Visit note: university robotics laboratory, one arm, no repeat order (yearly volume: 1).

They study arms that bend along their whole length, like an elephant's trunk. They want a hanging trunk manipulator as a prototype, with the stand it hangs from. The ceiling may carry nothing; floor anchors are allowed.

What it must do:
- Hang at least 2 m long, and bend at least 160° in any direction.
- Hanging straight, twist its tip at least 300° each way and change its length by 200 mm in all.
- Hold 5 kg at the tip, also when it reaches out level.
- Go from straight to fully curled within 6 s.
- Stay where it is when the power fails.

What it must fit:
- Floor bay 4.5 x 4.5 m, 3.5 m clear height. One side stays open at least 3 m wide, for the class and a trolley. At its longest, the arm stays 400 mm off the floor.
- The hoist lifts 250 kg, so the arm with its hanging mount must weigh less. The floor takes 900 kg in all.
- Tool face to ISO 9409-1-50-4-M6. They wire tools themselves.
- Their control cabinet supplies 220 V, for at most 4,400 W of motors. Our cables end in plugs at the arm's fixed end.

It works indoors, in clean air, for a few hours a day. Students must be able to see the mechanism work. The laboratory's own workshop has a lathe, a mill and hand tools, and wants to take the arm apart and replace worn pieces itself.

Cost aim: €90,000 for arm and stand, without the cabinet.

We build special machines. In house and through suppliers we can get casting, printing, moulding, sheet work, welding, forging, turning, milling, grinding, gear cutting, profiles, heat treatment and coatings, besides catalogue drives.

The designer's answer:

## What the level arm asks

The worst bend puts 30° into each of the first three sections and holds the rest level. I budget 52 kg for the second section, about 21 kg for each later one, 6 kg of cable and the 5 kg payload. Their moments about the first joint add up to 89 kg·m, or 870 N m. The tip face then stands 1,570 mm to the side.

| Way to drive a section | At 870 N m | Verdict |
|---|---|---|
| Tendons from the top | 4.5 kN at 192 mm radius | can't drive twist or push the arm longer |
| Motor in each joint | about 700:1 behind a 1.27 N m motor | each joint carries the next one's reducers |
| Three outer screw legs round a centre leg | 870 / (1.5 x 0.166 m) = 3,500 N a leg | chosen |

The three outer legs set two tilts and the twist; the centre leg sets the length. The third section needs 363 / (1.5 x 0.121) = 2,000 N.

## Six modules, and legs that never stand radially

A leg in a radial plane has no lever about the module's axis, so it can neither drive nor hold twist. I therefore set each ball ahead of its fork by a skew of 10 to 130°. Right- and left-handed modules alternate. At equal skews the arm is untwisted, and six modules twist it 3 x 120 = 360° each way.

Four modules would need skews up to 160° for 300°. An outer leg would then pass 36 mm from the axis, inside the centre leg's 37 mm half width. Six modules also need only 30° of tilt each for 180°.

## Folding the cylinders

A centre leg of module 1 fills 425 of the 435 mm that it has when pulled in. A motor in line would add about 90 mm. So each motor lies beside its barrel, and a 1:1 toothed belt joins them.

| | Outer, modules 1–2 | Centre, 1–2 | Modules 3–6 |
|---|---|---|---|
| Motor, gearhead | 400 W, 10:1 | 200 W, 10:1 | 100 W, 8:1 |
| Ball screw | 16 x 5 | 16 x 5 | 10 x 4 outer, 12 x 4 centre |
| Stroke | 240 mm | 50 mm | 180 outer, 65 centre |
| Rated / peak thrust | 5,000 / 5,500 N | same | 3,300 / 4,500 N |

Each gives 0.5 mm a motor turn: 25 mm/s at 3,000 r/min. The small drive yields 0.32 N m x 8 x 2π / 4 mm = 4,000 N, or 3,300 N after losses. The 400 W motors could give far more than belts and joints should bear, so their current is limited; the 200 W motors get the same thrust limit.

With the centre leg at mid stroke, module 1's outer legs work between 364 and 592 mm from pivot to ball. A 240 mm stroke covers that, from 354 to 594. Module 3 needs 452 mm, where the other small legs end at 445. It gets a longer rod and a pivot 25 mm further forward.

The 10 mm screw has no metal for a 10 mm bearing seat with a shoulder. Its end is screwed and pinned into a turned journal.

## Joints for a leg that leans 42°

At full twist a leg leans up to 42°. Stock ball joints of this size swing 35°, so I make them, with 45°. The arm hangs, so the cap carries the load on a narrow ring: 5,000 N / 161 mm² = 31 MPa on bronze, and 4,500 N / 101 mm² = 45 MPa on the small cap at peak. Its wear is to be tested. A lapped shim sets the play.

At the other end a fork turns on a radial stem in composite bushes. The large stem bends at 5,000 N x 81.5 mm / 2,640 mm³ = 154 MPa, the small one at its peak at 4,500 N x 63 mm / 1,527 mm³ = 186 MPa.

Skewed legs push the centre ball sideways, by an estimated 2,350 N in modules 1–2 and up to 2,450 N in module 3. Centre legs therefore get thicker necks: 15 mm in modules 1–2 and 13 mm beyond, against 11 and 8 mm on outer legs. The small centre rods are 25 mm across, not 16.

## Plates and stand

Each moving plate but the last is the next module's base. These plates are 16 to 25 mm thick, with edges stepped down to 10 to 15 mm, because legs lean in over them. Steel plates would weigh 2.8 times as much; only the fixed base plate is steel.

The stand has seven posts and no middle post in front. Corner post centres are 3,770 mm apart, which leaves 275 mm beyond the level arm at mid stroke and 177 mm with it stretched. A tool takes its length from both, so the laboratory must say how long its tools are. A body needs 500 mm, so a safety scanner must stop the arm before anyone comes within its reach. Two scanners stand out past opposite corner posts. Each sees 275°, so together they watch all four sides, 300 mm above the floor. They don't see anyone who already stands between the posts. After each stop the arm may therefore start again only by a reset button outside their field, from where the whole stand is in view. Their field must reach 1,200 - 0.4 x 300 = 1,080 mm past the stretched arm and its tool, and 1.6 m more for each second that the arm takes to stop. The bay ends 582 mm past the stretched arm, so at least 498 mm of floor outside it must be watched too. The stopping time is still to be worked out, and the laboratory must be able to keep that floor clear; the arm mustn't run before both are settled. The 80 mm beam bends at 2,160 N x 3.69 m / 4 / 22,000 mm³ = 91 MPa, knee braces not counted. An arm held level along the beam adds half of 870 N m, or 20 MPa.

## Made once

For one arm, moulds and dies are out. The cost aim decides for stock profile, bar and catalogue drives, and for only two drive families, each with one type of bearing and one belt pitch.

| Pieces | Material | Process |
|---|---|---|
| Frame, brackets, scanner shelves, mount, base plate | S235 | sawn, laser- or plasma-cut, welded, painted; base plate also milled |
| Moving plates, tip plate | 7075-T6 | plasma-cut blank, milled, anodised |
| Barrels | 6063-T6 | extruded profile, honed, keyed, hard anodised |
| Belt cases and covers, housings, front caps, feet, guides, glands, connector boxes | 6061-T6 | milled or turned; large covers laser-cut |
| Fork blocks, ball seats | C45 | milled |
| Rods | C45 | drawn tube, turned, ground, chromed |
| Forks, ball studs, journals | 42CrMo4 | milled or turned; balls hardened and ground |
| Pivot pins | 16MnCr5 | turned, case-hardened, ground |
| Sockets, ball caps, nut carriers | phosphor bronze | turned |
| Corner stubs | 11SMnPb30 | turned from hexagon bar |
| Buffers; ball shims | NBR; spring steel | cut from sheet; laser-cut |

Geared motors, screws, bearings, belts, pulleys, bushes, wipers, switches, connectors and safety scanners are bought.

## Cables

Two looms run down the middle through windows in the plates, with a slack bight in each of modules 1 to 5. Each serves twelve cylinders with 16 contacts apiece: 96 on each of two 108-pole connectors. Pins in one and sockets in the other keep power and signal plugs from being swapped. Each scanner needs its own cable, up its post and along the beams to a plug beside the mount; neither cable nor plug is in the model yet. Each scanner stops the arm as the stop button does.

## Building and servicing it

The frame is bolted up, its braces and scanner shelves are welded in, the scanners are screwed down, and the mount is hung from its beam. Each module follows from the top: forks, centre cylinder, next plate with its ball joints, outer cylinders. Once the arm below is propped, an outer cylinder comes out after two pins and its ball stud. Outer legs' belts are tensioned under a cover; a centre leg must first come off its plate, with the arm below it propped, since its foot closes the belt case. Nuts are greased through a port in the barrel.

## Check

| Target | Verdict |
|---|---|
| Length 2 m | met: 2,163 mm at its shortest, 2,293 at mid stroke |
| Bend 160° | met: 180° at a skew of 14°, with centre legs at mid stroke; less with them fully in |
| Twist 300° | met, straight: 360° at mid stroke, less with centre legs fully in or out |
| Length change 200 mm | met: 260 mm |
| 5 kg, arm level | to be tested; bent in one plane at mid stroke, the sums give 3,500 of 5,000 N and 2,000 of 3,300 N |
| Curl in 6 s | about 96 mm / 25 mm/s = 4 s plus ramps; to be tested |
| Holds without power | missed if a belt breaks, until the belt catches are worked out; with whole belts, a spring brake on every motor, to be tested |
| Bay, height | met by the stand: 3,970 mm over soles, 4,088 mm over scanners, 3,150 mm high; missed by the scanners' field, which reaches at least 498 mm beyond the bay, how far is open |
| Open side 3 m | met: 3,570 mm between soles |
| Floor clearance 400 mm | met: 467 mm |
| 250 kg / 900 kg | met by estimate: 215 / 780 kg, plus 24 belt catches of about 50 g |
| 220 V, 4,400 W | met: 4,400 W, no reserve |
| Tool face; plugs at fixed end | met: four M6 and a 6 mm dowel hole on a 50 mm circle, 31.5 mm recess; four connectors on the base plate; the scanners' cables and plugs must still be added |
| Visible, own repairs | met: no skin, screwed joints; ground and chromed spares must come from us |
| A few hours a day | life not shown: screws, bearings and bushes must be worked out for the yearly hours, which the laboratory must give |
| €90,000 | not costed, which must be done before release; stock profile, catalogue drives and shared parts serve it |

Weak spots I accept:
- Tilt and twist share the balls' swing: at a skew of 70° a module tilts only about 14°.
- Ball joints are unsealed and need regular grease.
- The 400 W motors are larger than their limited thrust needs.
- Without its braces the beam would sag about 12 mm.

Two I don't accept. Bends in two planes at small skew can ask module 3 for more than its peak. The controller must refuse them: I still have to work out which poses these are, and to ask the laboratory to block them. And brakes act through the belts, so a broken belt frees its leg and part of the arm can drop. Before release each belt case still needs a sprung catch between its pulleys, which the taut belt holds off and which drops into the screw pulley's teeth when the belt breaks. Its pivot, its spring and the shock that it must take from a turning screw are still to be worked out, and it must be tried with a cut belt under full load. The model doesn't yet have these catches.

design.py (build123d, millimetres) builds the pieces and their assembly, and ends with product, the parts list, where each made piece names the folder of its shop programs. Its other words: bodies: what moves as one, the first standing still; joins: how the copies of a body hold; joints: a tree, each at 0 in the pose drawn; loops: pins that close a linkage; couples: gears, screws, belts and cables; cables: drawn only; order: each copy with the way it comes from, and how far; show: about six seconds of the product at work; yearly: how many are made in a year; spec: the ratings, loads, sizes and flows of such a product; drives: what moves each axis; tools: tool points with their payload; tolerances: datums, sizes and fits that matter, by piece. Part 1 of 3:

FILE: design.py
"""Hyper-redundant trunk manipulator: six 3UPS-PS parallel modules in series, 24 folded servo cylinders."""
import math
from collections import defaultdict

from build123d import *


# ---------------------------------------------------------------- the arm, module by module
BASE_HEIGHT = 2890  # first joint plane above the floor
PITCH = (455, 445, 340, 330, 330, 345)  # joint plane to joint plane, at mid stroke
BEND = (16, 16, 17, 17, 17, 17)
# An outer leg's lever about its module's axis comes from its skew, the angle by which its ball stands ahead of its fork: a radial leg has none.
# So each module twists 60 degrees each way about a skew of 70, and never comes to that dead point. Right- and left-handed modules alternate:
# at equal skews the arm is untwisted, and it twists 360 degrees each way. The lever is 14 to 23 mm as drawn, and 50 to 80 at mid twist.
HAND = (1, -1, 1, -1, 1, -1)
MID_SKEW = 70
SKEW, BASE_TURN = 14, -5
EXTENSION = (20, 20, 15, 25, 25, 25)  # each way
TILT, TWIST, BALL_SWING = 30, 60, 45  # each way
BALL_RESERVE = 1  # further swing before a neck meets its cap
FORK_SWING, PIVOT_SWING = 25, 39  # each way about the stem; inward about the pins
FORK_RADIUS = (226, 226, 188, 182, 178, 182)
BALL_RADIUS = (192, 192, 140, 140, 118, 112)
LEGS = (0, 120, 240)  # the balls on a plate lie opposite its forks
CENTRE_MOTOR = (222, 138, 234, 126, 234, 132)  # each centre motor stands in the gap that two outer legs leave at full twist
LEG_SPEED = 25
LEG_FORCE = (3500, 3500, 2000, 1500, 1500, 1500)
PAYLOAD = 5
MASS = 215000
FRAME_MASS = 565000

# ---------------------------------------------------------------- plates
STAND = 38  # joint plane to the faces that blocks and seats stand on
POCKET = 2  # blocks, seats and feet are located in pockets
POCKET_PLAY = 0.1
PLATE_BACK = STAND - POCKET
PLATE = (25, 25, 25, 16, 16, 16, 12)
LEDGE = (15, 15, 11, 10, 10, 10)  # what a step all round the front leaves of the edge; the legs lean in over it at full twist
CORNER_R, POCKET_R = 6, 5.5  # of seats, feet and windows, and of pockets
PLATE_RIM, LOBE_RIM, LOBE_BLEND = 8, 3, 16  # beyond a ball seat, and beside it on a lobe, which blends into the plate's side
BASE_FLAT = 140  # sides of the base plate between the forks
TOOLING_HOLE, TOOLING_AT = 9, ((92, -25), (115, 60), (92, 145))  # radius and azimuth of three holes that hold the base plate on the mill
SPANNER_WALL = 3  # room round a nut for its socket
STUD_END = 12  # the seats' studs stand at least so far out of their nuts
# Three pointed stubs under each heavy plate, one beside each fork block; it stands on them on the bench
STUB_FLATS, STUB_BODY, STUB_LENGTH, STUB_TIP, STUB_BESIDE = 19, 24, 62, 5, 42
STUB_THREAD, STUB_THREAD_LENGTH = (8, 1.25), 13
TIP_FLAT = 92  # sides of the tip plate between the balls
# Tool face to ISO 9409-1-50-4-M6, turned to lie between the centre seat's screws
TOOL_CIRCLE, TOOL_SCREW, TOOL_DOWEL, TOOL_RECESS, TOOL_TURN = 50, 6, 6, (31.5, 6), 22.5
EDGE = 0.5  # lead-ins and broken edges

# ---------------------------------------------------------------- mount
MOUNT_HEIGHT = 194
MOUNT_TUBE, MOUNT_WALL = 108, 6
FLANGE = 12
TOP_FLANGE, TOP_HOLES, TOP_BOLT = 200, 122, 12  # four bolts beside the beams
LOW_FLANGE, LOW_CIRCLE, LOW_BOLT, LOW_BOLTS = 170, 146, 10, 6

# ---------------------------------------------------------------- support frame
SPAN = 3770  # between the posts' middles, both ways
TUBE, LIGHT_TUBE, TUBE_WALL, TUBE_CORNER = 80, 60, 3, 6
BEAM_HEIGHT = BASE_HEIGHT - PLATE_BACK + MOUNT_HEIGHT + FLANGE + TUBE // 2
RAIL_HEIGHTS = (210, 1680, BEAM_HEIGHT)
RAIL_GAP = 1
BRACE, BRACE_REACH = 720, 490
FLOOR_BRACE_REACH = 560
BRACKET, BRACKET_WIDTH, BRACKET_MITRE = 85, 70, 45
BRACKET_WALL, BRACKET_CORNER = 5, 8
FRAME_BOLT, FRAME_BOLT_LENGTH, FRAME_BOLT_AT, FRAME_BOLT_PITCH = 10, 110, 55, 30
SLEEVE, SLEEVE_HOLE = 18, 18.25  # welded through the rails, so that the bolts can't crush them
SOLE, SOLE_THICKNESS, ANCHOR, ANCHOR_PITCH = 200, 30, 14, 150
SOLE_CHAMFER = 1.5
# Two safety scanners stand out past opposite corner posts, turned half way between two sides; each sees 275 degrees, so together they watch all four sides
SCANNER, SCANNER_BASE, SCANNER_HOLES, SCANNER_SCREW, SCANNER_TAP = (111, 112, 135), 70, 44, (5, 16), 10
SCAN_HEIGHT, SCAN_LINE = 300, 92  # of the scanned plane, above the floor and above the scanner's foot
SCANNER_SHELF, SCANNER_AT = (110, 184, 8), (45, -TUBE / 2 - 45)  # from the middle of the post's face

# Each loom ends in a box on the base plate with two 108-pole bulkhead connectors of size 24 B: power on top, signals on the outer side
CONNECTOR_RADIUS, CONNECTOR_AT = 110, (180, 300)
BASE_GLAND_AT = (172, 300)  # the first stands aside for the column's foot
CONNECTOR = (43, 140, 29)
CONNECTOR_FLANGE, CONNECTOR_BODY = 4, 120
CONNECTOR_CUTOUT, CONNECTOR_ROOM = (35, 112), 15  # the cut-out of size 24 B; a blind pocket of that size lies under the box, so deep
CUTOUT_SPIGOT, CUTOUT_PLAY = 4, 0.4  # a connector's insert stands so far into its cut-out, and the box into that pocket
BOX, BOX_CORNER = (54, 144, 48), 2  # its outer side is flush with the plate's edge
BOX_FLOOR, BOX_WAY, BOX_TAP = 5, (42, 80, 10), 7.5  # the loom comes up through the floor
LOOM_WAY = 38  # square, from that pocket to the gland under it
CONNECTOR_HOLES, CONNECTOR_SCREW, CONNECTOR_TAP = (32, 130), 4, 10
CONNECTOR_GLAND = (18, 8, 17)  # at each end of a power connector: across, long, above the box
# Under each box, and in each window of a shared plate, a split gland grips the loom
CLAMP_HIGH, CLAMP_DEEP, CLAMP_EAR, CLAMP_WALL = 14, 16, 5.5, 5
EARTH_INWARD, EARTH_BESIDE, BASE_EARTH = 14, 18, (102, 86)  # each plate's own earth screw, on a bare spot beside its first gland or connector
EARTH_BEND = 13  # the wire's radius behind its terminal
LUG_HOLE, LUG_PALM, LUG_THICKNESS, LUG_REACH = 4.3, 8, 1.6, 14  # ring terminal 2.5 mm2, M4
LUG_TUBE, LUG_BORE, LUG_BARREL = 4.2, 2.6, 7
LOCK_WASHER = (4.6, 7, 1.2)  # DIN 7980 M4

# ---------------------------------------------------------------- cables
LOOM = (32, 29, 25, 21, 16)  # across each of the two looms as one round bundle, in modules 1 to 5: the leads of 10, 8, 6, 4 and 2 cylinders fill three quarters of it
STRAND, STRAND_GAP = (18, 16, 14, 13), 1  # to flex, the looms of modules 1 to 4 are parted into four sleeves, two of power and two of signal leads
LOOM_LEGS = ((120, 240), (0, 120))  # the legs that the two looms run ahead of, in right- and in left-handed modules
WINDOW_AHEAD, WINDOW_RADIUS = 45, (CONNECTOR_RADIUS, 100, 84, 82, 80, 68)
# The slack of each loom in each module: the bight that it swings out to, as (degrees ahead of its leg's fork, radius, part of the pitch)
LOOM_SLACK = (((105, 155, 0.55), (120, 105, 0.65)), ((120, 110, 0.6), (115, 100, 0.55)), ((115, 100, 0.6), (120, 70, 0.65)), ((130, 85, 0.6), (35, 195, 0.6)), ((115, 95, 0.6), (120, 75, 0.65)))
LEAD_SLACK = (0.55, 0.8, 8)  # an outer leg's leads arch through: part of the fork's radius, part of the angle to their loom, height over the belt case
BASE_LEAD_SLACK = (0.7, 0.7, 30)  # the same in module 1, where they pass round the power plugs
LEAD_BEND, LEAD_GAP = 30, (14, 8)  # round the belt case: radius, and distance from a flat cover and from a hood
POWER_LEAD, ENCODER_LEAD, SWITCH_LEAD, EARTH_LEAD = 6.5, 5, 2.5, 3  # screened flexing cables: 4 x 0.5 mm2 for the motor and 2 x 0.25 for its brake, 3 pairs for the encoder

# ---------------------------------------------------------------- metric screws
COARSE = {2: 0.4, 3: 0.5, 4: 0.7, 5: 0.8, 6: 1, 8: 1.25, 10: 1.5, 12: 1.75}
CLEARANCE = {3: 3.4, 4: 4.5, 5: 5.5, 6: 6.6, 8: 9, 10: 11, 12: 13.5}
COUNTERBORE = {4: 8, 5: 10, 6: 11, 8: 15, 10: 18}
HEAD = {3: 5.5, 4: 7, 5: 8.5, 6: 10, 8: 13, 10: 16, 12: 18}  # ISO 4762
HEAD_KEY = {3: 2.5, 4: 3, 5: 4, 6: 5, 8: 6, 10: 8, 12: 10}
NUT = {5: (8, 4.7), 6: (10, 5.2), 10: (16, 8.4)}  # ISO 4032: across flats, height
THIN_NUT = {10: (16, 5), 12: (18, 6)}  # ISO 4035: across flats, height
LOCK_NUT = {12: (18, 10.8, 14.4), 16: (24, 14.8, 19.6)}  # with a nylon insert: across flats, height of the hexagon, height in all
LARGE_WASHER = {12: (13, 37, 3), 16: (17, 50, 3)}  # ISO 7093
SUNK_HEAD, SUNK_BY = 2.24, 0.1  # ISO 10642: the head as a multiple of the thread; how far it lies under the face
DRILL_POINT = 140

# ---------------------------------------------------------------- fits
RUN = 0.04  # off a shaft in a composite bush
PRESS = 0.04  # a wrapped bush or a wiper's case is sold so much over its H7 seat
LIP = 0.25  # a wiper's lip presses so far onto its rod
END_PLAY = 0.1
PIVOT_PLACE = 0.03  # each way, on the inner faces of a fork and on the milled sides of the barrel between them
BALL_PLAY = 0.06
CHROME = 0.02
SPIGOT_PLAY = 0.05  # in the barrel's bore
KEY_PLAY = 0.1  # the carrier's key in the barrel's keyway
GLUE_PLAY = 0.04
PILOT_PLAY = 0.2
BELT_TAKE_UP = 1  # each way: the gearhead slides in an oblong seat, and its screws in slots, to tension the belt
SHIM = 0.5  # under a ball's cap; it is lapped at assembly to set the play
PIN_GROOVE = (3.4, 0.35)  # floor and depth, for the set screw that keeps a pivot pin

# ---------------------------------------------------------------- all cylinders, inside
SPIGOT = 3  # centres the barrel
BEARING_PILOT = 2  # the pair stands out of its housing and centres the belt case
BEARING_SHIM = 0.5  # behind the outer rings; picked 0.05 over the measured gap, so that the long screws clamp them
HOUSING = 30
BUFFER, OVERRUN = 3, 4
SLOT_MOUTH, SLOT_LIP, SLOT_WIDTH, SLOT_DEPTH = 5, 1, 6.5, 4  # the 5 mm T-slot in which cylinder switches slide to be set
SWITCH_LENGTH, SWITCH_SCREW, SWITCH_SCREW_AT = 22, (2, 5), 7
MAGNET = (6, 2)
KEY, KEY_LENGTH, KEY_STAND = 6, 14, 2.5  # DIN 6885 A; it stands so far out of the carrier
GREASE_SCREW, GREASE_HOLE = (3, 5), 2  # a screw shuts the port in the barrel's side, from which a hole in the carrier leads to the ball nut
SET_SCREW = 4
NECK_FILLET = 1
# A rolled 10 mm screw has no metal for a 10 mm bearing seat and its shoulder. Its end is stepped down to 8, screwed into the collar of a turned journal, and pinned.
SCREW_END, SCREW_END_LENGTH, SCREW_PILOT = (8, 1), 14, 5.5  # thread, length in all, and the plain length (h6 in H7) that centres it
JOURNAL_COLLAR, JOURNAL_EDGE = 14, 0.3
JOURNAL_PIN, JOURNAL_PIN_LENGTH, JOURNAL_PIN_WALL, JOURNAL_PIN_SLOT = 2.5, 12, 0.5, 0.3  # ISO 8752
JOURNAL_PIN_AT = 3  # from the collar's mouth; the hole is drilled through both once they are screwed home
JOURNAL_KEY, PULLEY_PLAY = 18, 0.02  # length of the pulley's key; off the shaft in its bore
SHOULDER = 24  # ball centre to the face of its seat
SOCKET_FLANGE, SOCKET_STEM = 4, 11


class SMALL:
    """The outer legs of modules 3 to 6, and their joints. z runs along the rod from the floor of the belt's room, x toward the motor."""
    name = drive = unit = "Small"
    side, corner, bore = 38, 2, 26
    slide_play = 0.08  # the carrier is the rod's rear guide: it bears before the ball nut has taken 50 N of side load
    slots, slot_faces = (0,), (0,)
    tie, tie_at, tie_length, cap_screw, cap_screw_length = 4, 14, 45, 4, 16
    cover, case, case_wall, case_room, case_width = 4, 34, 7, 27, 44
    hood, hood_ends, hood_edge, hood_corner = 12, (12, 16), 8, 5  # a rounded hood closes the case: where they meet, and its radii
    cover_screw, cover_screw_length, hood_grip = 3, 16, 8
    # 3GT belt, 15 wide, on two pulleys; it works at up to 300 N of pull, which is 4,800 N of thrust
    tooth, teeth, belt_teeth, belt_width = 3, 24, 66, 15
    belt_back, belt_land, tooth_depth = 0.8, 0.4, 1.1
    pulley_flange, pulley_rim, pulley_face, hub, hub_length, set_screw_length = 25, 1.2, 16.3, 18, 6, 4
    pulley_top = 25.5
    # 10 x 4 ball screw, with a separate journal on a pair of 7000 bearings
    screw, lead, journal, drive_end, drive_key = 10, 4, 10, 8, 2
    journal_collar = 19  # its length: it ends a lead short of the ball nut at home
    screw_kn, nut_grams = 4.6, 50
    bearing_type, bearing, bearing_pair, nut_room, shim_bore = "7000 A", 26, 16, 21, 19
    nut, nut_length, nut_thread, nose = 21, 24, (15, 1), 10
    rod, rod_bore, stud_thread, stud_thread_length = 16, 11, (12, 1), 14
    rod_bush, wiper = (18, 15), (22, 4)
    cap, cap_spigot = 10, 12
    # 100 W drive: 40 square, pilot 30, holes on 46, shaft 8
    # The motor's rated torque gives 3,300 N; its peak current is limited to what the belt bears. Its brake holds 4,900 N.
    # Module 3 asks 2,000 N bent in one plane, and 2,600 N bent 17 degrees in two planes at a skew of 30; the controller refuses poses that ask more than the peak.
    watts, gearing, thrust, peak = 100, 8, 3300, 4500
    motor, pilot, motor_circle, motor_screw, motor_screw_length, shaft, shaft_key = 40, 30, 46, 4, 16, 8, 2
    motor_flange, gearhead, adapter, motor_length, encoder = 10, 32, 0, 73, 20
    grams = {"gearhead": 260, "motor": 620, "encoder": 40, "output shaft": 20}
    # universal joint
    fork_arm, fork_height, fork_throat, fork_back, fork_radius = 10, 32, 46, 15, 6
    stem, stem_fillet, stem_bush, stem_thread, stem_thread_length = 25, 2, (28, 11.5, 35), (12, 1.25), 20
    pin, pin_length, pin_bush, pin_head, pin_screw_length = 10, 16.5, (12, 6, 18), (16, 4), 10
    block, block_length, block_screw, block_holes = 44, 38, 6, (15, 30)
    overhang, block_holes_at = 7.5, 24  # from the block's outer face to the plate's edge, and to the middle of its screws
    # ball joint
    ball, neck, neck_length, neck_blend, collar, collar_flats, stud_length = 26, 8, 19, 1, 15, 13, 30
    housing, housing_top, socket_top, socket_thread, socket_stem, socket_key = 40, 9, 5, (32, 1), (16, 1), 8
    seat, seat_screw, seat_holes, wedge = 48, 5, 35, 3
    finish = {"case": "#a3a29d anodised", "housing": "#a3a29d anodised", "barrel": "#918f89 anodised", "cap": "#777672 anodised", "gearhead": "#b0b0ac paint", "motor": "#b0b0ac paint"}


class CORE(SMALL):
    """The centre legs of modules 3 to 6: the small drive, close beside a stouter body and rod that take the side load."""
    name = "Centre"
    # The skewed outer legs push the ball aside with up to 2,450 N: module 3 at full twist, with the arm stretched out level beyond it.
    side, corner, bore = 44, 1.5, 32
    tie, tie_at, tie_length = 6, 16, 80
    hood, belt_teeth, cover_screw_length = 0, 54, 20
    slot_faces = (270,)  # clear of the motor
    screw, screw_kn, nut, nut_thread, nut_grams = 12, 8.8, 24, (20, 1), 70
    journal_collar = 0  # the journal is turned on the screw itself
    rod, rod_bore, stud_thread = 25, 13, (18, 1)
    rod_bush, wiper = (28, 15), (32, 4)
    neck, neck_blend, collar, collar_flats = 13, 4, 22, 19  # it clears its cap to 32 degrees of tilt
    foot, foot_floor, foot_width, foot_screw, foot_screw_length, foot_holes = 12, 5, 68, 6, 25, (32, 56)
    heel = 1.5  # the foot stands so far out behind the belt case


class LARGE:
    """The same for the outer legs of modules 1 and 2."""
    name = drive = unit = "Large"
    side, corner, bore = 64, 5, 46
    slide_play = 0.12
    slots, slot_faces = (-10, 10), (0, 180)
    tie, tie_at, tie_length, cap_screw, cap_screw_length = 6, 24, 85, 6, 20
    cover, case, case_wall, case_room, case_width, hood = 6, 40, 9, 38, 64, 0
    cover_screw, cover_screw_length = 4, 16
    # 5GT belt, 15 wide, on two pulleys; it works at up to 420 N of pull, which is 7,500 N of thrust
    tooth, teeth, belt_teeth, belt_width = 5, 20, 56, 15
    belt_back, belt_land, tooth_depth = 1.2, 0.6, 1.9
    pulley_flange, pulley_rim, pulley_face, hub, hub_length, set_screw_length = 36, 1.5, 17, 26, 8, 4
    pulley_top = 29.5
    # 16 x 5 ball screw on a pair of 7201 bearings
    screw, lead, journal, drive_end, drive_key = 16, 5, 12, 10, 3
    journal_collar = 0
    screw_kn, nut_grams = 13.5, 190
    bearing_type, bearing, bearing_pair, nut_room, shim_bore = "7201 B", 32, 20, 24, 22
    nut, nut_length, nut_thread, nose = 32, 36, (26, 1.5), 12
    rod, rod_bore, stud_thread, stud_thread_length = 30, 18, (20, 1.5), 20
    rod_bush, wiper = (34, 20), (40, 5)
    cap, cap_spigot = 14, 13
    # 400 W drive: 60 square, pilot 50, holes on 70, shaft 14
    # The motor would give 13,000 N; its current is limited to spare the belt and the joints. Module 1 asks 3,500 N bent in one plane.
    watts, gearing, thrust, peak = 400, 10, 5000, 5500
    motor, pilot, motor_circle, motor_screw, motor_screw_length, shaft, shaft_key = 60, 50, 70, 5, 20, 14, 5
    motor_flange, gearhead, adapter, motor_length, encoder = 12, 30, 0, 143, 22
    grams = {"gearhead": 620, "motor": 1650, "encoder": 70, "output shaft": 70}
    # universal joint
    fork_arm, fork_height, fork_throat, fork_back, fork_radius = 13, 50, 63, 16, 6.5
    stem, stem_fillet, stem_bush, stem_thread, stem_thread_length = 30, 2.5, (34, 16, 42), (16, 1.5), 26
    pin, pin_length, pin_bush, pin_head, pin_screw_length = 15, 21.5, (17, 9, 23), (24, 4), 16
    block, block_length, block_screw, block_holes = 62, 48, 8, (18, 44)
    overhang, block_holes_at = 10, 31
    # ball joint
    ball, neck, neck_length, neck_blend, collar, collar_flats, stud_length = 34, 11, 22, 1, 24, 21, 34
    housing, housing_top, socket_top, socket_thread, socket_stem, socket_key = 50, 11, 6, (42, 1), (20, 1), 10
    seat, seat_screw, seat_holes, wedge = 60, 6, 44, 2
    side_holes, side_hole_pitch, side_hole, side_hole_depth = 5, 44, 4, 5  # tapped, along the barrel's sides
    finish = {"case": "#3c3c3e anodised", "housing": "#d2d2ce anodised", "barrel": "#cbcbc6 anodised", "cap": "#222224 anodised", "gearhead": "#222224 paint", "motor": "#c4c4c0 paint"}


class COLUMN(LARGE):
    """The centre legs of modules 1 and 2: the large drive in a wider body, with a long round guide."""
    name = unit = "Column"
    side, corner, bore, tie_at, case_width = 74, 10, 52, 26, 74
    belt_teeth, neck, cover_screw_length = 48, 15, 25
    slide_play = 0.2  # its rod runs in two bushes
    slots, slot_faces = (0,), (270,)
    watts, motor_length = 200, 78  # it would give 6,500 N, and has the same limit
    grams = {**LARGE.grams, "motor": 1250}
    cap, cap_spigot, guide, guide_length = 8, SPIGOT, 62, 98
    gland, gland_thread, gland_thread_length = 10, (48, 1.5), 10
    foot, foot_floor, foot_width, foot_screw, foot_screw_length, foot_holes = 14, 4, 106, 8, 25, (44, 90)
    heel = 0
    finish = dict.fromkeys(("case", "housing", "barrel"), "#222226 anodised") | dict.fromkeys(("gearhead", "motor"), "#222226 paint")


# Each kind of leg: barrel length, stroke, where the pivot and the ball of the retracted rod lie along z, and how far the rod is run out for greasing.
class SMALL_LEG(SMALL):
    kind, barrel, stroke, pivot, retracted, greased = "Small", 260, 180, 102, 367, 130


class THIRD_LEG(SMALL_LEG):
    pivot, retracted = 127, 402


class SMALL_CENTRE(CORE):
    kind, barrel, stroke, pivot, retracted, greased = "Centre", 136, 65, None, 243, 40


class LARGE_LEG(LARGE):
    kind, barrel, stroke, pivot, retracted, greased = "Large", 326, 240, 116, 470, 142


class FAR_LEG(LARGE_LEG):
    """The rear leg of modules 1 and 2 has a longer, black drive of the same rating, with a bright flange between gearhead and motor."""
    unit = "Long"
    gearhead, adapter, adapter_side, motor_length = 52, 30, 68, 128
    grams = {**LARGE.grams, "gearhead": 850, "adapter": 240, "motor": 1550}
    finish = LARGE.finish | {"adapter": "#dcdcd8 paint", "motor": "#1c1c20 paint"}


class LARGE_CENTRE(COLUMN):
    kind, barrel, stroke, pivot, retracted, greased = "Column", 126, 50, None, 352, 35


OUTER = (LARGE_LEG, LARGE_LEG, THIRD_LEG, SMALL_LEG, SMALL_LEG, SMALL_LEG)
FAR_LEGS = ((0, 2), (1, 1))  # module and leg
CENTRE = (LARGE_CENTRE, LARGE_CENTRE, SMALL_CENTRE, SMALL_CENTRE, SMALL_CENTRE, SMALL_CENTRE)


# ---------------------------------------------------------------- sizes that follow from these
def sin(degrees):
    return math.sin(math.radians(degrees))


def cos(degrees):
    return math.cos(math.radians(degrees))


def tan(degrees):
    return math.tan(math.radians(degrees))


def polar(radius, angle, across=0):
    return radius * cos(angle) - across * sin(angle), radius * sin(angle) + across * cos(angle)


def grid(dx, dy, x=0):
    return [(x + i * dx / 2, j * dy / 2) for i, j in ((1, 1), (-1, 1), (-1, -1), (1, -1))]


def motor_offset(s):
    return (s.belt_teeth - s.teeth) * s.tooth / 2


def tie_holes(s):
    return grid(2 * s.tie_at, 2 * s.tie_at)


def case_end(s):
    """From the screw's axis to the belt case's end beyond the motor."""
    return motor_offset(s) + s.motor / 2 + 2


def case_span(s):
    """The middle of the belt case, and its length."""
    return (case_end(s) - s.side / 2) / 2, case_end(s) + s.side / 2


def foot_span(s):
    """The same for a centre leg's foot."""
    middle, length = case_span(s)
    return middle - s.heel / 2, length + s.heel


def cover_holes(s):
    """In the middle of the case's side walls under a hood, else of its end walls."""
    if s.hood:
        return [(motor_offset(s) / 2, way * (s.case_width + s.case_room) / 4) for way in (1, -1)]
    return [(-(s.side + s.case_room) / 4, 0), ((motor_offset(s) + s.case_room / 2 + case_end(s)) / 2, 0)]


def countersink(d):
    return round(SUNK_HEAD * d + 2 * SUNK_BY, 2)


def motor_holes(s, x=0):
    return grid(s.motor_circle * cos(45), s.motor_circle * cos(45), x)


def barrel_start(s):
    return s.case + HOUSING


def screw_shoulder(s):
    return s.case - BEARING_PILOT + s.bearing_pair


def screw_start(s):
    """Where the ball thread begins."""
    return screw_shoulder(s) + s.journal_collar


def carrier_length(s):
    return s.nut_length + 2 * s.nose + 2


def carrier_home(s):
    return barrel_start(s) + SPIGOT + OVERRUN


def carrier_middle(s):
    """Of its thread, between the nut's nose and the rod: here lie the key, the magnet and the grease hole."""
    return s.nut_length + s.nose + 1


def grease_height(s):
    """Of the port, from the barrel's rear end."""
    return SPIGOT + OVERRUN + s.greased + carrier_middle(s)


def keyway(s):
    """Its width, and how far its floor lies from the axis."""
    return KEY + KEY_PLAY, s.bore / 2 + KEY_STAND + 0.3


def rod_length(s):
    return s.retracted - s.stud_length - carrier_home(s) - carrier_length(s) + s.nose


def screw_length(s):
    return carrier_home(s) + s.stroke + s.nut_length + s.nose + 2 * s.lead - screw_start(s)


def pulley_length(s):
    return s.hub_length + s.pulley_face + 2 * s.pulley_rim


def drive_end_length(s):
    return pulley_length(s) - 4


def set_screw_height(s):
    return s.pulley_top - s.hub_length / 2


def bush_wall(bore, bush):
    return (bush[0] - bore) / 2


def fork_gap(s):
    return s.side + 2 * (bush_wall(s.pin, s.pin_bush) + END_PLAY)


def block_face(s):
    """From the pivot to the outer face of the fork block."""
    return s.fork_throat + s.fork_back + bush_wall(s.stem, s.stem_bush)


def stem_length(s):
    return s.block_length + 2 * bush_wall(s.stem, s.stem_bush) + END_PLAY


def seat_shift(s, wedge):
    """How far a wedge seat lies inward of its ball."""
    return round(STAND * tan(wedge) - 1) if wedge else 0


def relief(thread):
    """Diameter and width of the run-out behind a male thread."""
    d, pitch = thread
    return d - 1.5 * pitch, 2 * pitch


def plate_front(k):
    return PLATE_BACK + PLATE[k]


def case_height(k):
    """Where the centre leg's belt case begins, from joint plane k."""
    return plate_front(k) - POCKET + CENTRE[k].foot


def hexagon(fork, ball):
    """A triangle with cut corners: three sides face the forks and three the balls, at these distances."""
    half = (ball - fork * cos(60)) / sin(60)
    return [polar(fork, a, way * half) for a in LEGS for way in (-1, 1)]


def block_radius(k, inward=0):
    return FORK_RADIUS[k] - block_face(OUTER[k]) - inward


def plate_sides(k):
    return block_radius(k, OUTER[k].overhang) if k < 6 else TIP_FLAT, seat_radius(k) + OUTER[k - 1].seat / 2 + PLATE_RIM if k else BASE_FLAT


def step_sides(k):
    """The step runs between the two rows of each block's screws, and of each seat's studs; where that leaves the inner nuts no room, it ends short of the seat."""
    fork, s = block_radius(k, OUTER[k].block_holes_at), OUTER[k - 1]
    if not k:
        return fork, BASE_FLAT - CLAMP_WALL
    inner, room = seat_radius(k) - s.seat_holes / 2, NUT[s.seat_screw][0] / 2 + SPANNER_WALL
    return fork, seat_radius(k) if polar(inner, 60, -s.seat_holes / 2)[0] + room < fork else inner - room


def plate_outline(k):
    """Corners as (x, y, radius). Where the triangle is narrower than a ball seat, a lobe carries the seat."""
    (fork, ball), half = plate_sides(k), OUTER[k - 1].seat / 2 + LOBE_RIM
    root = (fork - half * sin(60)) / cos(60)
    if root >= ball - PLATE_RIM:
        return [(x, y, 0) for x, y in hexagon(fork, ball)]
    return [(*polar(x, a + 60, y), r) for a in LEGS for x, y, r in ((root, -half, LOBE_BLEND), (ball, -half, 0), (ball, half, 0), (root, half, LOBE_BLEND))]


def face_height(k, point):
    """The thickness of plate k at a point."""
    if k == 6:
        return PLATE[k]
    fork, ball = step_sides(k)
    return PLATE[k] if all(-ball < polar(point[0], -a, point[1])[0] < fork for a in LEGS) else LEDGE[k]


def block_screws(k, angle):
    """The outer row, on the ledge, and the inner row."""
    s = OUTER[k]
    along, across = s.block_holes
    return [[polar(step_sides(k)[0] + row * along / 2, angle, way * across / 2) for way in (1, -1)] for row in (1, -1)]


def seat_screws(k, radius, angle):
    return [polar(x, angle, y) for x, y in grid(OUTER[k - 1].seat_holes, OUTER[k - 1].seat_holes, radius)]


def seats(k):
    """Radius and azimuth of the centre seat on plate k, and of the outer ones."""
    return [(0, 0)] + [(seat_radius(k), a + 180) for a in LEGS]


def stub_holes(k):
    """On the ledge beside each block, on the side that its leg leans away from."""
    return [polar(step_sides(k)[0] + STUB_FLATS / 2 + 2, a, -HAND[k] * STUB_BESIDE) for a in LEGS] if k < 2 else []


def seat_radius(k):
    s = OUTER[k - 1]
    return BALL_RADIUS[k - 1] - seat_shift(s, s.wedge)


def gland_loom(k):
    """Across the loom that a gland in plate k grips."""
    return LOOM[max(k - 1, 0)]


def strands(k):
    """Across the sleeves of a loom in module k, and their places in it."""
    return (STRAND[k], grid(*[STRAND[k] + STRAND_GAP] * 2)) if k < len(STRAND) else (LOOM[k], [(0, 0)])


def gland_side(k):
    return gland_loom(k) + 2 * CLAMP_WALL


def clamp_holes(k):
    return [(way * (gland_side(k) / 2 + CLAMP_EAR), 0) for way in (1, -1)]


def window(k, loom):
    """Azimuth and radius at which a loom passes plate k."""
    return LOOM_LEGS[k % 2][loom] + HAND[k] * WINDOW_AHEAD if k else BASE_GLAND_AT[loom], WINDOW_RADIUS[k]


def branch(k, loom):
    """The same for where leads leave it on the plate's back: a gland, or on the base plate a connector."""
    return window(k, loom) if k else (CONNECTOR_AT[loom], CONNECTOR_RADIUS)


def box_span():
    """From a power connector's middle to that of its box, and to the box's outer side."""
    outer = BASE_FLAT - CONNECTOR_RADIUS
    return outer - BOX[0] / 2, outer


def box_side():
    """The seat of a signal connector."""
    return Plane((box_span()[1], 0, BOX[2] / 2), (0, 0, -1), (1, 0, 0))


def cutout_spigot():
    return [size - CUTOUT_PLAY for size in CONNECTOR_CUTOUT]


def earth_hole(k):
    azimuth, radius = branch(k, 0)
    return polar(radius - EARTH_INWARD, azimuth, HAND[k] * (gland_side(k) / 2 + EARTH_BESIDE)) if k else polar(BASE_EARTH[0], azimuth, -BASE_EARTH[1])


def tooling_holes(k):
    return [polar(*hole) for hole in TOOLING_AT if k == 0]


def under_foot(k, angle):
    """A column's foot covers the inner screws of one fork block."""
    return CENTRE[k] is LARGE_CENTRE and abs(angle - CENTRE_MOTOR[k]) < 60


def plate_features(k):
    """Pockets and windows as (x, y, angle, length, width); holes as {screw size: [(x, y)]}; "blind" are the small threads in the back."""
    f = {"back pockets": [], "front pockets": [], "contact rooms": [], "windows": [], "blind": [], "clear": defaultdict(list), "sunk": defaultdict(list), "tapped": defaultdict(list)}
    turn = CENTRE_MOTOR[k] if k < 6 else 0
    if k:  # ball seats of the module above, with a window for the key under each outer one
        s = OUTER[k - 1]
        for radius, angle in seats(k):
            f["back pockets"].append((*polar(radius, angle), angle, s.seat + POCKET_PLAY, s.seat + POCKET_PLAY))
            f["clear" if radius and k < 6 else "sunk"][s.seat_screw] += seat_screws(k, radius, angle)
            if radius:
                f["windows"].append((*polar(radius, angle), angle, s.seat_holes, s.seat_holes - 2 * HEAD[s.seat_screw] + 2))
    if k < 6:  # fork blocks and centre leg of the module below
        s, c = OUTER[k], CENTRE[k]
        for angle in LEGS:
            f["back pockets"].append((*polar(block_radius(k, s.block_length / 2), angle), angle, s.block_length + 2 * CORNER_R, s.block + POCKET_PLAY))
            outer, inner = block_screws(k, angle)
            f["clear"][s.block_screw] += outer
            f["sunk" if under_foot(k, angle) else "clear"][s.block_screw] += inner
        middle, length = foot_span(c)
        f["front pockets"].append((*polar(middle, turn), turn, length + POCKET_PLAY, c.foot_width + POCKET_PLAY))
        f["tapped"][c.foot_screw] += [polar(x, turn, y) for x, y in grid(*c.foot_holes)]
        for hole in stub_holes(k):
            f["tapped"][STUB_THREAD[0]].append(hole)
        f["blind"].append(earth_hole(k))
        for azimuth, radius in [window(k, loom) for loom in (0, 1) if k]:
            f["windows"].append((*polar(radius, azimuth), azimuth, gland_side(k), gland_side(k)))
            f["blind"] += [polar(radius, azimuth, y) for y, _ in clamp_holes(k)]
    if k == 0:
        f["sunk"][LOW_BOLT] += LOW_HOLES
        for angle, gland in zip(CONNECTOR_AT, BASE_GLAND_AT):
            middle = (*polar(CONNECTOR_RADIUS, gland), gland)
            f["contact rooms"].append((*polar(CONNECTOR_RADIUS, angle), angle, *CONNECTOR_CUTOUT))
            f["windows"].append((*middle, LOOM_WAY, LOOM_WAY))
            f["front pockets"].append((*middle, gland_side(k), gland_side(k)))
            f["blind"] += [polar(x, angle, y) for x, y in grid(*CONNECTOR_HOLES, CONNECTOR_RADIUS)]
            f["tapped"][CONNECTOR_SCREW] += [polar(CONNECTOR_RADIUS, gland, y) for y, _ in clamp_holes(k)]
    if k == 6:
        f["tapped"][TOOL_SCREW] += [polar(TOOL_CIRCLE / 2, TOOL_TURN + 90 * i) for i in range(4)]
    return f


LOW_HOLES = [polar(LOW_CIRCLE / 2, 30 + 360 * i / LOW_BOLTS) for i in range(LOW_BOLTS)]
TOOL_DOWEL_AT = polar(TOOL_CIRCLE / 2, TOOL_TURN + 45)

# Each length of square tube: its side, its length, and its mitre
TUBES = {
    "Post": (TUBE, BEAM_HEIGHT + TUBE / 2 - SOLE_THICKNESS, 0),
    "Top beam": (TUBE, SPAN - TUBE - 2 * RAIL_GAP, 0),
    "Side rail": (TUBE, SPAN / 2 - TUBE - 2 * RAIL_GAP, 0),
    "Ridge beam": (TUBE, SPAN / 2 - TUBE - 2 * RAIL_GAP, 0),
    "Knee brace": (LIGHT_TUBE, BRACE, 0),
    "Floor brace": (LIGHT_TUBE, FLOOR_BRACE_REACH / cos(45), 45),
}


def tube_holes(name):
    """Bolt holes as (x along the tube from its middle, across, "y" or "z" that they run along)."""
    half = TUBES[name][1] / 2 + RAIL_GAP
    rows = [(way * (half - FRAME_BOLT_AT), "z") for way in (1, -1) if name in ("Top beam", "Side rail")]
    rows += [(way * (TUBE / 2 + FRAME_BOLT_AT), "y") for way in (1, -1) if name == "Top beam"]
    return [(x, way * FRAME_BOLT_PITCH / 2, along) for x, along in rows for way in (1, -1)]


def octagon(across, cut):
    h = across / 2
    return [polar(h, a, way * (h - cut)) for a in (0, 90, 180, 270) for way in (-1, 1)]


def barrel_outline(s):
    h, points = s.side / 2, []
    for angle in (0, 90, 180, 270):
        points.append(polar(h, angle, s.corner - h))
        for y in s.slots if angle in s.slot_faces else ():
            half = [(h, SLOT_MOUTH / 2), (h - SLOT_LIP, SLOT_MOUTH / 2), (h - SLOT_LIP, SLOT_WIDTH / 2), (h - SLOT_DEPTH, SLOT_WIDTH / 2)]
            points += [polar(x, angle, y - w) for x, w in half] + [polar(x, angle, y + w) for x, w in half[::-1]]
        points.append(polar(h, angle, h - s.corner))
    return points


def side_hole_heights(s, way):
    """On the +y side, the grease port is one of the row."""
    row = [s.pivot - barrel_start(s) + 64 + i * s.side_hole_pitch for i in range(s.side_holes)] if s is LARGE_LEG else []
    return [z for z in row if way < 0 or z != grease_height(s)]


def tap_depth(d):
    return 3 * d + 2


def ball_mouth(s):
    """Radius and height at which the cap lets go of the ball, and the radius of its mouth: room for the neck at full swing."""
    r, swing = (s.ball + BALL_PLAY) / 2, BALL_SWING + BALL_RESERVE
    lip = swing + math.degrees(math.asin(s.neck / s.ball))
    return r * sin(lip), r * cos(lip), r * sin(lip) + (s.housing_top - r * cos(lip)) * tan(swing + 4)


def cap_holes(s):
    return [polar(s.housing / 2 - 3.2, a) for a in (90, 270)]


# ---------------------------------------------------------------- features that many pieces share
ON_FACE = (Align.CENTER, Align.CENTER, Align.MIN)
IN_FACE = (Align.CENTER, Align.CENTER, Align.MAX)


def half_section(points):
    """A face to revolve about z, from (radius, z) points."""
    with BuildSketch(Plane.XZ) as section:
        Polygon(*points, align=None)
    return section.sketch


def tapped_hole(d, depth):
    """A blind thread below the current locations, with its core drilled three pitches deeper."""
    pitch = COARSE[d]
    Cylinder(d / 2, depth, align=IN_FACE, mode=Mode.SUBTRACT)
    Cylinder(core_drill(d) / 2, depth + 3 * pitch, align=IN_FACE, mode=Mode.SUBTRACT)


def core_drill(d):
    return round(d - COARSE[d] + 0.01, 1)


def face_at(z, up=True):
    return Plane((0, 0, z), (1, 0, 0), (0, 0, 1 if up else -1))


def spots(points, z, up=True):
    """Places for holes in the face at z that looks up or down."""
    return Locations(*[Location(Plane((x, y, z), (1, 0, 0), (0, 0, 1 if up else -1))) for x, y in points])


def lead_in(d):
    """A chamfer on the mouth of a bore at the current locations."""
    Cone(d / 2 - EDGE, d / 2 + EDGE, 2 * EDGE, align=IN_FACE, mode=Mode.SUBTRACT)


def square(s):
    """The outline of a cylinder's body."""
    return octagon(s.side, s.corner)


def case_outline(s):
    """The same, drawn out past the motor."""
    return [(x + (case_end(s) - s.side / 2) * (x > 0), y) for x, y in square(s)]


# ---------------------------------------------------------------- support frame
def tube_hole(x, across, along):
    return Location((x, across, 0)) if along == "z" else Location((x, 0, across), (90, 0, 0))


def frame_tube(name):
    """It lies along x about its middle; mitres shorten its +y side."""
    side, length, mitre = TUBES[name]
    with BuildPart() as part:
        with BuildSketch(Plane.YZ):
            RectangleRounded(side, side, TUBE_CORNER)
            RectangleRounded(side - 2 * TUBE_WALL, side - 2 * TUBE_WALL, TUBE_CORNER - TUBE_WALL, mode=Mode.SUBTRACT)
        extrude(amount=length / 2 + side * bool(mitre), both=True)
        for way in (1, -1) if mitre else ():
            split(bisect_by=Plane((way * length / 2, 0, 0), z_dir=(way * cos(mitre), sin(mitre), 0)), keep=Keep.BOTTOM)
        for x, across, along in tube_holes(name):
            with Locations(tube_hole(x, across, along)):
                Hole(SLEEVE_HOLE / 2)
    return part.part


def make_post():
    return frame_tube("Post")


def make_top_beam():
    return frame_tube("Top beam")


def make_side_rail():
    return frame_tube("Side rail")


def make_ridge_beam():
    return frame_tube("Ridge beam")


def make_knee_brace():
    return frame_tube("Knee brace")


def make_floor_brace():
    return frame_tube("Floor brace")


def make_frame_bracket():
    """A mitred end of square tube: a shelf along x, on which a rail is bolted, and two triangular gussets toward +y. Its end at x = 0 is welded."""
    with BuildPart() as part:
        with BuildSketch(Plane.YZ):
            with Locations((BRACKET_WIDTH / 2, 0)):
                RectangleRounded(BRACKET_WIDTH, BRACKET_WIDTH, BRACKET_CORNER)
                RectangleRounded(BRACKET_WIDTH - 2 * BRACKET_WALL, BRACKET_WIDTH - 2 * BRACKET_WALL, BRACKET_CORNER - BRACKET_WALL, mode=Mode.SUBTRACT)
        extrude(amount=BRACKET)
        split(bisect_by=Plane((BRACKET, 0, 0), z_dir=(*polar(1, BRACKET_MITRE), 0)), keep=Keep.BOTTOM)
        with Locations(*[Location((FRAME_BOLT_AT, 0, way * FRAME_BOLT_PITCH / 2), (90, 0, 0)) for way in (1, -1)]):
            Hole(CLEARANCE[FRAME_BOLT] / 2)
    return part.part


def make_bolt_sleeve():
    with BuildPart() as part:
        Cylinder(SLEEVE / 2, TUBE)
        Hole(CLEARANCE[FRAME_BOLT] / 2)
    return part.part


def make_sole_plate():
    with BuildPart() as part:
        with BuildSketch():
            RectangleRounded(SOLE, SOLE, CORNER_R)
            with Locations(*grid(ANCHOR_PITCH, ANCHOR_PITCH), (0, 0)):  # for floor anchors, and a vent for the post
                Circle(ANCHOR / 2, mode=Mode.SUBTRACT)
        extrude(amount=SOLE_THICKNESS)
        chamfer(part.faces().sort_by(Axis.Z)[-1].outer_wire().edges(), SOLE_CHAMFER)
    return part.part


def make_scanner_shelf():
    """Its edge at x = 0 is welded to the outer face of a corner post; it runs out past the corner toward -y."""
    length, width, thick = SCANNER_SHELF
    with BuildPart() as part:
        with BuildSketch():
            with Locations((length / 2, TUBE / 2 - TUBE_CORNER - width / 2)):
                RectangleRounded(length, width, CORNER_R)
            turned = [polar(x, -45, y) for x, y in grid(SCANNER_HOLES, SCANNER_HOLES)]
            with Locations(*[(SCANNER_AT[0] + x, SCANNER_AT[1] + y) for x, y in turned]):
                Circle(CLEARANCE[SCANNER_SCREW[0]] / 2, mode=Mode.SUBTRACT)
        extrude(amount=thick)
    return part.part


# ---------------------------------------------------------------- mount and plates
def flange(d, holes, hole):
    with BuildPart() as part:
        with BuildSketch():
            Circle(d / 2)
            Circle(MOUNT_TUBE / 2 - MOUNT_WALL, mode=Mode.SUBTRACT)
            with Locations(*holes):
                Circle(hole / 2, mode=Mode.SUBTRACT)
        extrude(amount=FLANGE)
    return part.part


def make_beam_pad():
    return flange(TOP_FLANGE, grid(TOP_HOLES, TOP_HOLES), TOP_BOLT)


def make_top_flange():
    return flange(TOP_FLANGE, grid(TOP_HOLES, TOP_HOLES), CLEARANCE[TOP_BOLT])


def make_lower_flange():
    return flange(LOW_FLANGE, LOW_HOLES, LOW_BOLT)


def make_mount_tube():
    with BuildPart() as part:
        Cylinder(MOUNT_TUBE / 2, MOUNT_HEIGHT - 2 * FLANGE, align=ON_FACE)
        Hole(MOUNT_TUBE / 2 - MOUNT_WALL)
    return part.part


def plate(k):
    """Plate k, with its back face on z = 0."""
    f, t = plate_features(k), PLATE[k]
    with BuildPart() as part:
        with BuildSketch():
            Polygon(*[corner[:2] for corner in plate_outline(k)], align=None)
            for x, y, radius in plate_outline(k):
                if radius:
                    fillet(vertices().sort_by_distance((x, y, 0))[0], radius)
        extrude(amount=LEDGE[k] if k < 6 else t)
        if k < 6:
            with BuildSketch():
                Polygon(*hexagon(*step_sides(k)), align=None)
            extrude(amount=t)
        for key, face, depth, radius in (("back pockets", face_at(0), POCKET, POCKET_R), ("front pockets", face_at(t), -POCKET, POCKET_R),
                                         ("contact rooms", face_at(0), CONNECTOR_ROOM, CORNER_R), ("windows", face_at(0), t, CORNER_R)):
            for x, y, angle, length, width in f[key]:
                with BuildSketch(face):
                    with Locations((x, y)):
                        RectangleRounded(length, width, radius, rotation=angle)
                extrude(amount=depth, mode=Mode.SUBTRACT)
                if "pockets" in key:  # lead-in
                    with BuildSketch(face):
                        with Locations((x, y)):
                            RectangleRounded(length + 2 * EDGE, width + 2 * EDGE, radius + EDGE, rotation=angle)
                    extrude(amount=EDGE, dir=(0, 0, math.copysign(1, depth)), taper=45, mode=Mode.SUBTRACT)
        for d, points in f["clear"].items():
            with spots(points, t):
                Hole(CLEARANCE[d] / 2)
        for d, points in f["sunk"].items():
            with spots(points, t):
                CounterBoreHole(CLEARANCE[d] / 2, COUNTERBORE[d] / 2, sunk_depth(k, d))
        for d, points in f["tapped"].items():
            with spots(points, t):
                Hole(d / 2)
        if f["blind"]:
            with spots(f["blind"], 0, up=False):
                tapped_hole(CONNECTOR_SCREW, CONNECTOR_TAP)
        if tooling_holes(k):
            with spots(tooling_holes(k), t):
                Hole(TOOLING_HOLE / 2)
        if k == 6:  # the tool's recess and dowel hole, both H7
            with spots([(0, 0)], t):
                Cylinder(TOOL_RECESS[0] / 2, TOOL_RECESS[1], align=IN_FACE, mode=Mode.SUBTRACT)
                lead_in(TOOL_RECESS[0])
            with spots([TOOL_DOWEL_AT], t):
                Hole(TOOL_DOWEL / 2)
    return part.part


def sunk_depth(k, d):
    return d + 1 + POCKET * (k < 6)


def make_base_plate():
    return plate(0)


def make_first_plate():
    return plate(1)


def make_second_plate():
    return plate(2)


def make_third_plate():
    return plate(3)


def make_fourth_plate():
    return plate(4)


def make_fifth_plate():
    return plate(5)


def make_tip_plate():
    return plate(6)

def make_connector_box():
    """It stands on z = 0 with x outward; two tongues locate it in the plate's pocket, and the power connector's screws pass through it."""
    width, length, high = BOX
    with BuildPart() as part:
        with BuildSketch():
            with Locations((box_span()[0], 0)):
                RectangleRounded(width, length, BOX_CORNER)
        extrude(amount=high)
        with BuildSketch():
            RectangleRounded(*cutout_spigot(), CORNER_R)
        extrude(amount=-CUTOUT_SPIGOT)
        chamfer(part.faces().sort_by(Axis.Z)[0].edges(), EDGE)
        for face, size, depth in ((face_at(high), CONNECTOR_CUTOUT, high - BOX_FLOOR), (box_side(), CONNECTOR_CUTOUT, width / 2),
                                  (face_at(-CUTOUT_SPIGOT, up=False), BOX_WAY[:2], CUTOUT_SPIGOT + BOX_WAY[2])):
            with BuildSketch(face):
                RectangleRounded(*size, CORNER_R)
            extrude(amount=-depth, mode=Mode.SUBTRACT)
        with spots(grid(*CONNECTOR_HOLES), high):
            Hole(CLEARANCE[CONNECTOR_SCREW] / 2)
        with Locations(box_side()):
            with Locations(*grid(*CONNECTOR_HOLES)):
                tapped_hole(CONNECTOR_SCREW, BOX_TAP)
    return part.part


def stub_profile():
    """From the threaded end, over the shoulder at z = 0, to the point."""
    (d, pitch), (neck, width), corners = STUB_THREAD, relief(STUB_THREAD), STUB_FLATS / 2 / cos(30) + EDGE
    return [(d / 2 - pitch, -STUB_THREAD_LENGTH), (d / 2, pitch - STUB_THREAD_LENGTH), (d / 2, -width), (neck / 2, -width), (neck / 2, 0), (corners, 0), (corners, STUB_BODY), (STUB_TIP / 2, STUB_LENGTH)]


def make_corner_stub():
    with BuildPart() as part:
        revolve(half_section([(0, -STUB_THREAD_LENGTH), *stub_profile(), (0, STUB_LENGTH)]), Axis.Z)
        with BuildSketch():
            RegularPolygon(STUB_FLATS / 2, 6, major_radius=False)
        extrude(amount=STUB_LENGTH, both=True, mode=Mode.INTERSECT)
    return part.part


# ---------------------------------------------------------------- universal joint
def fork_block(s):
    """The stem's bore runs along z from the outer face; the base lies at y = -STAND."""
    with BuildPart() as part:
        with BuildSketch():
            Circle(s.block / 2)
            Rectangle(s.block, STAND, align=(Align.CENTER, Align.MAX))
        extrude(amount=s.block_length)
        Hole(s.stem_bush[0] / 2)
        for z, up in ((0, False), (s.block_length, True)):
            with spots([(0, 0)], z, up):
                lead_in(s.stem_bush[0])
        with Locations(Plane((0, -STAND, s.block_holes_at), (0, 0, 1), (0, -1, 0))):
            with Locations(*grid(*s.block_holes)):
                tapped_hole(s.block_screw, block_tap(s))
    return part.part


def block_tap(s):
    return 2 * s.block_screw + 2


def fork(s):
    """The pivot lies at the origin with its pins along y; the stem points to -z."""
    back, gap = s.fork_throat + s.fork_back, fork_gap(s)
    with BuildPart() as part:
        with BuildSketch(Plane.XZ):
            Circle(s.fork_height / 2)
            Rectangle(s.fork_height, back, align=(Align.CENTER, Align.MAX))
            Circle(s.pin / 2, mode=Mode.SUBTRACT)
        extrude(amount=gap / 2 + s.fork_arm, both=True)
        with BuildSketch(Plane.YZ):
            RectangleRounded(gap, 2 * s.fork_throat, s.fork_radius)
        extrude(amount=s.fork_height, both=True, mode=Mode.SUBTRACT)
        for way in (1, -1):
            with Locations(Plane((0, way * (gap / 2 + s.fork_arm), 0), (1, 0, 0), (0, way, 0))):
                lead_in(s.pin)
        with spots(pin_screws(s), s.fork_height / 2):
            Cylinder(SET_SCREW / 2, s.fork_height / 2, align=IN_FACE, mode=Mode.SUBTRACT)
        stem, root = stem_profile(s), stem_root(s)
        with BuildSketch(Plane.XZ):
            with BuildLine():
                Polyline(root, (0, -back), (0, stem[0][1]), *stem)
                RadiusArc(stem[-1], root, s.stem_fillet)
            make_face()
        revolve(axis=Axis.Z)
    return part.part


def pin_screws(s):
    return [(0, way * (fork_gap(s) + s.fork_arm) / 2) for way in (1, -1)]


def stem_root(s):
    """Where the stem's fillet meets the yoke."""
    return (s.stem - RUN) / 2 + s.stem_fillet, -s.fork_throat - s.fork_back


def stem_profile(s):
    """From the threaded end, over the shoulder that the washer is clamped on, to the fillet."""
    back, r, (d, pitch) = s.fork_throat + s.fork_back, (s.stem - RUN) / 2, s.stem_thread
    step = -back - stem_length(s)
    end, (neck, width) = step - s.stem_thread_length, relief(s.stem_thread)
    return [(d / 2 - 1, end), (d / 2, end + 1), (d / 2, step - width), (neck / 2, step - width), (neck / 2, step), (r - 0.3, step), (r, step + 0.3), (r, -back - s.stem_fillet)]


def pin_profile(s):
    """From the tip to the head, which bears on z = 0."""
    tip = -s.pin_length
    r, (head, high), (floor, deep), middle = (s.pin - RUN) / 2, s.pin_head, PIN_GROOVE, -s.fork_arm / 2
    groove = [(r, middle - floor / 2 - deep), (r - deep, middle - floor / 2), (r - deep, middle + floor / 2), (r, middle + floor / 2 + deep)]
    return [(r - EDGE, tip), (r, tip + EDGE), *groove, (r, 0), (head / 2, 0), (head / 2, high - 1), (head / 2 - 1, high)]


def pivot_pin(s):
    points = pin_profile(s)
    with BuildPart() as part:
        with BuildSketch(Plane.XZ):
            Polygon((0, points[0][1]), *points, (0, points[-1][1]), align=None)
            fillet(vertices().sort_by_distance((*points[-4], 0))[0], EDGE)
        revolve(axis=Axis.Z)
    return part.part


def ring(profile):
    """A hollow round piece from its whole half section."""
    with BuildPart() as part:
        revolve(half_section(profile), Axis.Z)
    return part.part


def make_small_fork_block():
    return fork_block(SMALL)


def make_large_fork_block():
    return fork_block(LARGE)


def make_small_fork():
    return fork(SMALL)


def make_large_fork():
    return fork(LARGE)


def make_small_pivot_pin():
    return pivot_pin(SMALL)


def make_large_pivot_pin():
    return pivot_pin(LARGE)


# ---------------------------------------------------------------- ball joint: the ball's centre is the origin, the plate lies toward +z
# Stock joints of this size and load swing 35 degrees at most, so these are made.
def stud_profile(s):
    """From the threaded end, through a round run-out, to where the neck meets the ball."""
    d, pitch = s.stud_thread
    end, (neck, width) = -s.stud_length - s.stud_thread_length, relief(s.stud_thread)
    cone = s.neck_length + (s.collar - s.neck) / 2
    return [(d / 2 - pitch, end), (d / 2, end + pitch), (d / 2, -s.stud_length - width), (neck / 2, -s.stud_length - pitch), (neck / 2 + pitch, -s.stud_length),
            (s.collar / 2, -s.stud_length), (s.collar / 2, -cone), (s.neck / 2, -s.neck_length), (s.neck / 2, -math.sqrt(s.ball ** 2 - s.neck ** 2) / 2)]


def stud_crown(s):
    """Radius and height of the flat on the ball, which keeps a pocket of grease."""
    return s.ball / 2 * sin(12), s.ball / 2 * cos(12)


def ball_stud(s):
    points, crown = stud_profile(s), stud_crown(s)
    with BuildPart() as part:
        with BuildSketch(Plane.XZ):
            with BuildLine():
                Polyline(crown, (0, crown[1]), (0, points[0][1]), *points[:3])
                ThreePointArc(*points[2:5])
                Polyline(*points[4:])
                ThreePointArc(points[-1], (s.ball / 2, 0), crown)
            make_face()
            for corner, radius in zip(points[-2:], (s.neck_blend, NECK_FILLET)):
                fillet(vertices().sort_by_distance((*corner, 0))[0], radius)
        revolve(axis=Axis.Z)
        with Locations(*[(way * (s.collar_flats + s.collar) / 2, 0, -s.stud_length) for way in (1, -1)]):  # flats for the spanner
            Box(s.collar, s.collar, s.stud_length - s.neck_length, align=ON_FACE, mode=Mode.SUBTRACT)
    return part.part


def socket_profile(s):
    """The outside, from the rim of the seat to the end of the stem."""
    (d, pitch), (stem, fine) = s.socket_thread, s.socket_stem
    top, under, end = s.socket_top + 0.2, SHOULDER - SOCKET_FLANGE, SHOULDER + SOCKET_STEM
    (neck, width), (stem_neck, stem_width) = relief(s.socket_thread), relief(s.socket_stem)
    return [(d / 2 - pitch, top), (d / 2, top + pitch), (d / 2, under - width), (neck / 2, under - width), (neck / 2, under), (s.housing / 2, under), (s.housing / 2, SHOULDER),
            (stem_neck / 2, SHOULDER), (stem_neck / 2, SHOULDER + stem_width), (stem / 2, SHOULDER + stem_width), (stem / 2, end - fine), (stem / 2 - fine, end)]


def socket_hole(s):
    return s.socket_key + 0.2


def ball_socket(s):
    points = socket_profile(s)
    with BuildPart() as part:
        revolve(half_section([(0, points[0][1]), *points, (0, points[-1][1])]), Axis.Z)
        Sphere((s.ball + BALL_PLAY) / 2, mode=Mode.SUBTRACT)
        Hole(socket_hole(s) / 2)  # holds a store of grease
        with BuildSketch(face_at(points[-1][1])):  # hexagon for the key
            RegularPolygon(s.socket_key / 2, 6, major_radius=False)
        extrude(amount=-s.socket_key, mode=Mode.SUBTRACT)
    return part.part


def ball_cap(s):
    """The arm hangs, so this is the main bearing: bronze, lapped to its ball, and greased through its mouth, which faces up. It bears 32 MPa or less at rated thrust."""
    r, (lip, lip_z, mouth), (d, pitch) = (s.ball + BALL_PLAY) / 2, ball_mouth(s), s.socket_thread
    under, out, top = SHOULDER - SOCKET_FLANGE - SHIM, s.housing / 2, -s.housing_top
    with BuildPart() as part:
        with BuildSketch(Plane.XZ):
            with BuildLine():
                Polyline((lip, -lip_z), (mouth, top), (out - 1, top), (out, top + 1), (out, under), (d / 2, under),
                         (d / 2, s.socket_top + 2 * pitch), (d / 2 + 0.25, s.socket_top + 2 * pitch), (d / 2 + 0.25, s.socket_top), (r, s.socket_top), (r, 0))
                RadiusArc((r, 0), (lip, -lip_z), r)
            make_face()
        revolve(axis=Axis.Z)
        with spots(cap_holes(s), top, up=False):  # for the pin spanner
            Cylinder(1.5, 4, align=IN_FACE, mode=Mode.SUBTRACT)
    return part.part


def shim_sizes(s):
    return s.socket_thread[0] + PILOT_PLAY, s.housing - 1.5


def ball_seat(s, wedge):
    """It stands on z = 0; a wedge's face slopes down toward +x, where its leg leans."""
    ball = Vector(seat_shift(s, wedge), 0, STAND)
    axis = Vector(sin(wedge), 0, cos(wedge))
    face = Plane(ball - axis * SHOULDER, (cos(wedge), 0, -sin(wedge)), axis)
    with BuildPart() as part:
        with BuildSketch():
            RectangleRounded(s.seat, s.seat, CORNER_R)
        extrude(amount=SHOULDER)
        split(bisect_by=face, keep=Keep.BOTTOM)
        with Locations(face):
            Hole(s.socket_stem[0] / 2)
        with Locations(*grid(s.seat_holes, s.seat_holes)):
            Hole(s.seat_screw / 2)
    return part.part


def make_small_ball_stud():
    return ball_stud(SMALL)


def make_large_ball_stud():
    return ball_stud(LARGE)


def make_centre_ball_stud():
    return ball_stud(CORE)


def make_column_ball_stud():
    return ball_stud(COLUMN)


def make_small_ball_socket():
    return ball_socket(SMALL)


def make_large_ball_socket():
    return ball_socket(LARGE)


def make_small_ball_cap():
    return ball_cap(SMALL)


def make_large_ball_cap():
    return ball_cap(LARGE)


def make_small_ball_shim():
    return sleeve(*shim_sizes(SMALL), SHIM)


def make_large_ball_shim():
    return sleeve(*shim_sizes(LARGE), SHIM)


def make_small_wedge_seat():
    return ball_seat(SMALL, SMALL.wedge)


def make_large_wedge_seat():
    return ball_seat(LARGE, LARGE.wedge)


def make_small_flat_seat():
    return ball_seat(SMALL, 0)


def make_large_flat_seat():
    return ball_seat(LARGE, 0)


# ---------------------------------------------------------------- cylinders: each piece stands on z = 0
PILOT_DEPTH = 3  # for the gearhead
SLIDE_WIDTH = 9  # of the pockets that the heads of its screws slide in
KEY_HOLE = 4  # a key reaches each pulley's set screw through the case's end


def case_plan(s):
    middle, length = case_span(s)
    with BuildSketch() as plan:
        if s.hood:
            with Locations((middle, 0)):
                RectangleRounded(length, s.case_width, s.hood_corner)
        else:
            Polygon(*case_outline(s), align=None)
    return plan.sketch


def belt_room(s):
    reach = motor_offset(s) + BELT_TAKE_UP
    with BuildSketch() as room:
        with Locations((reach / 2, 0)):
            SlotCenterToCenter(reach, s.case_room)
    return room.sketch
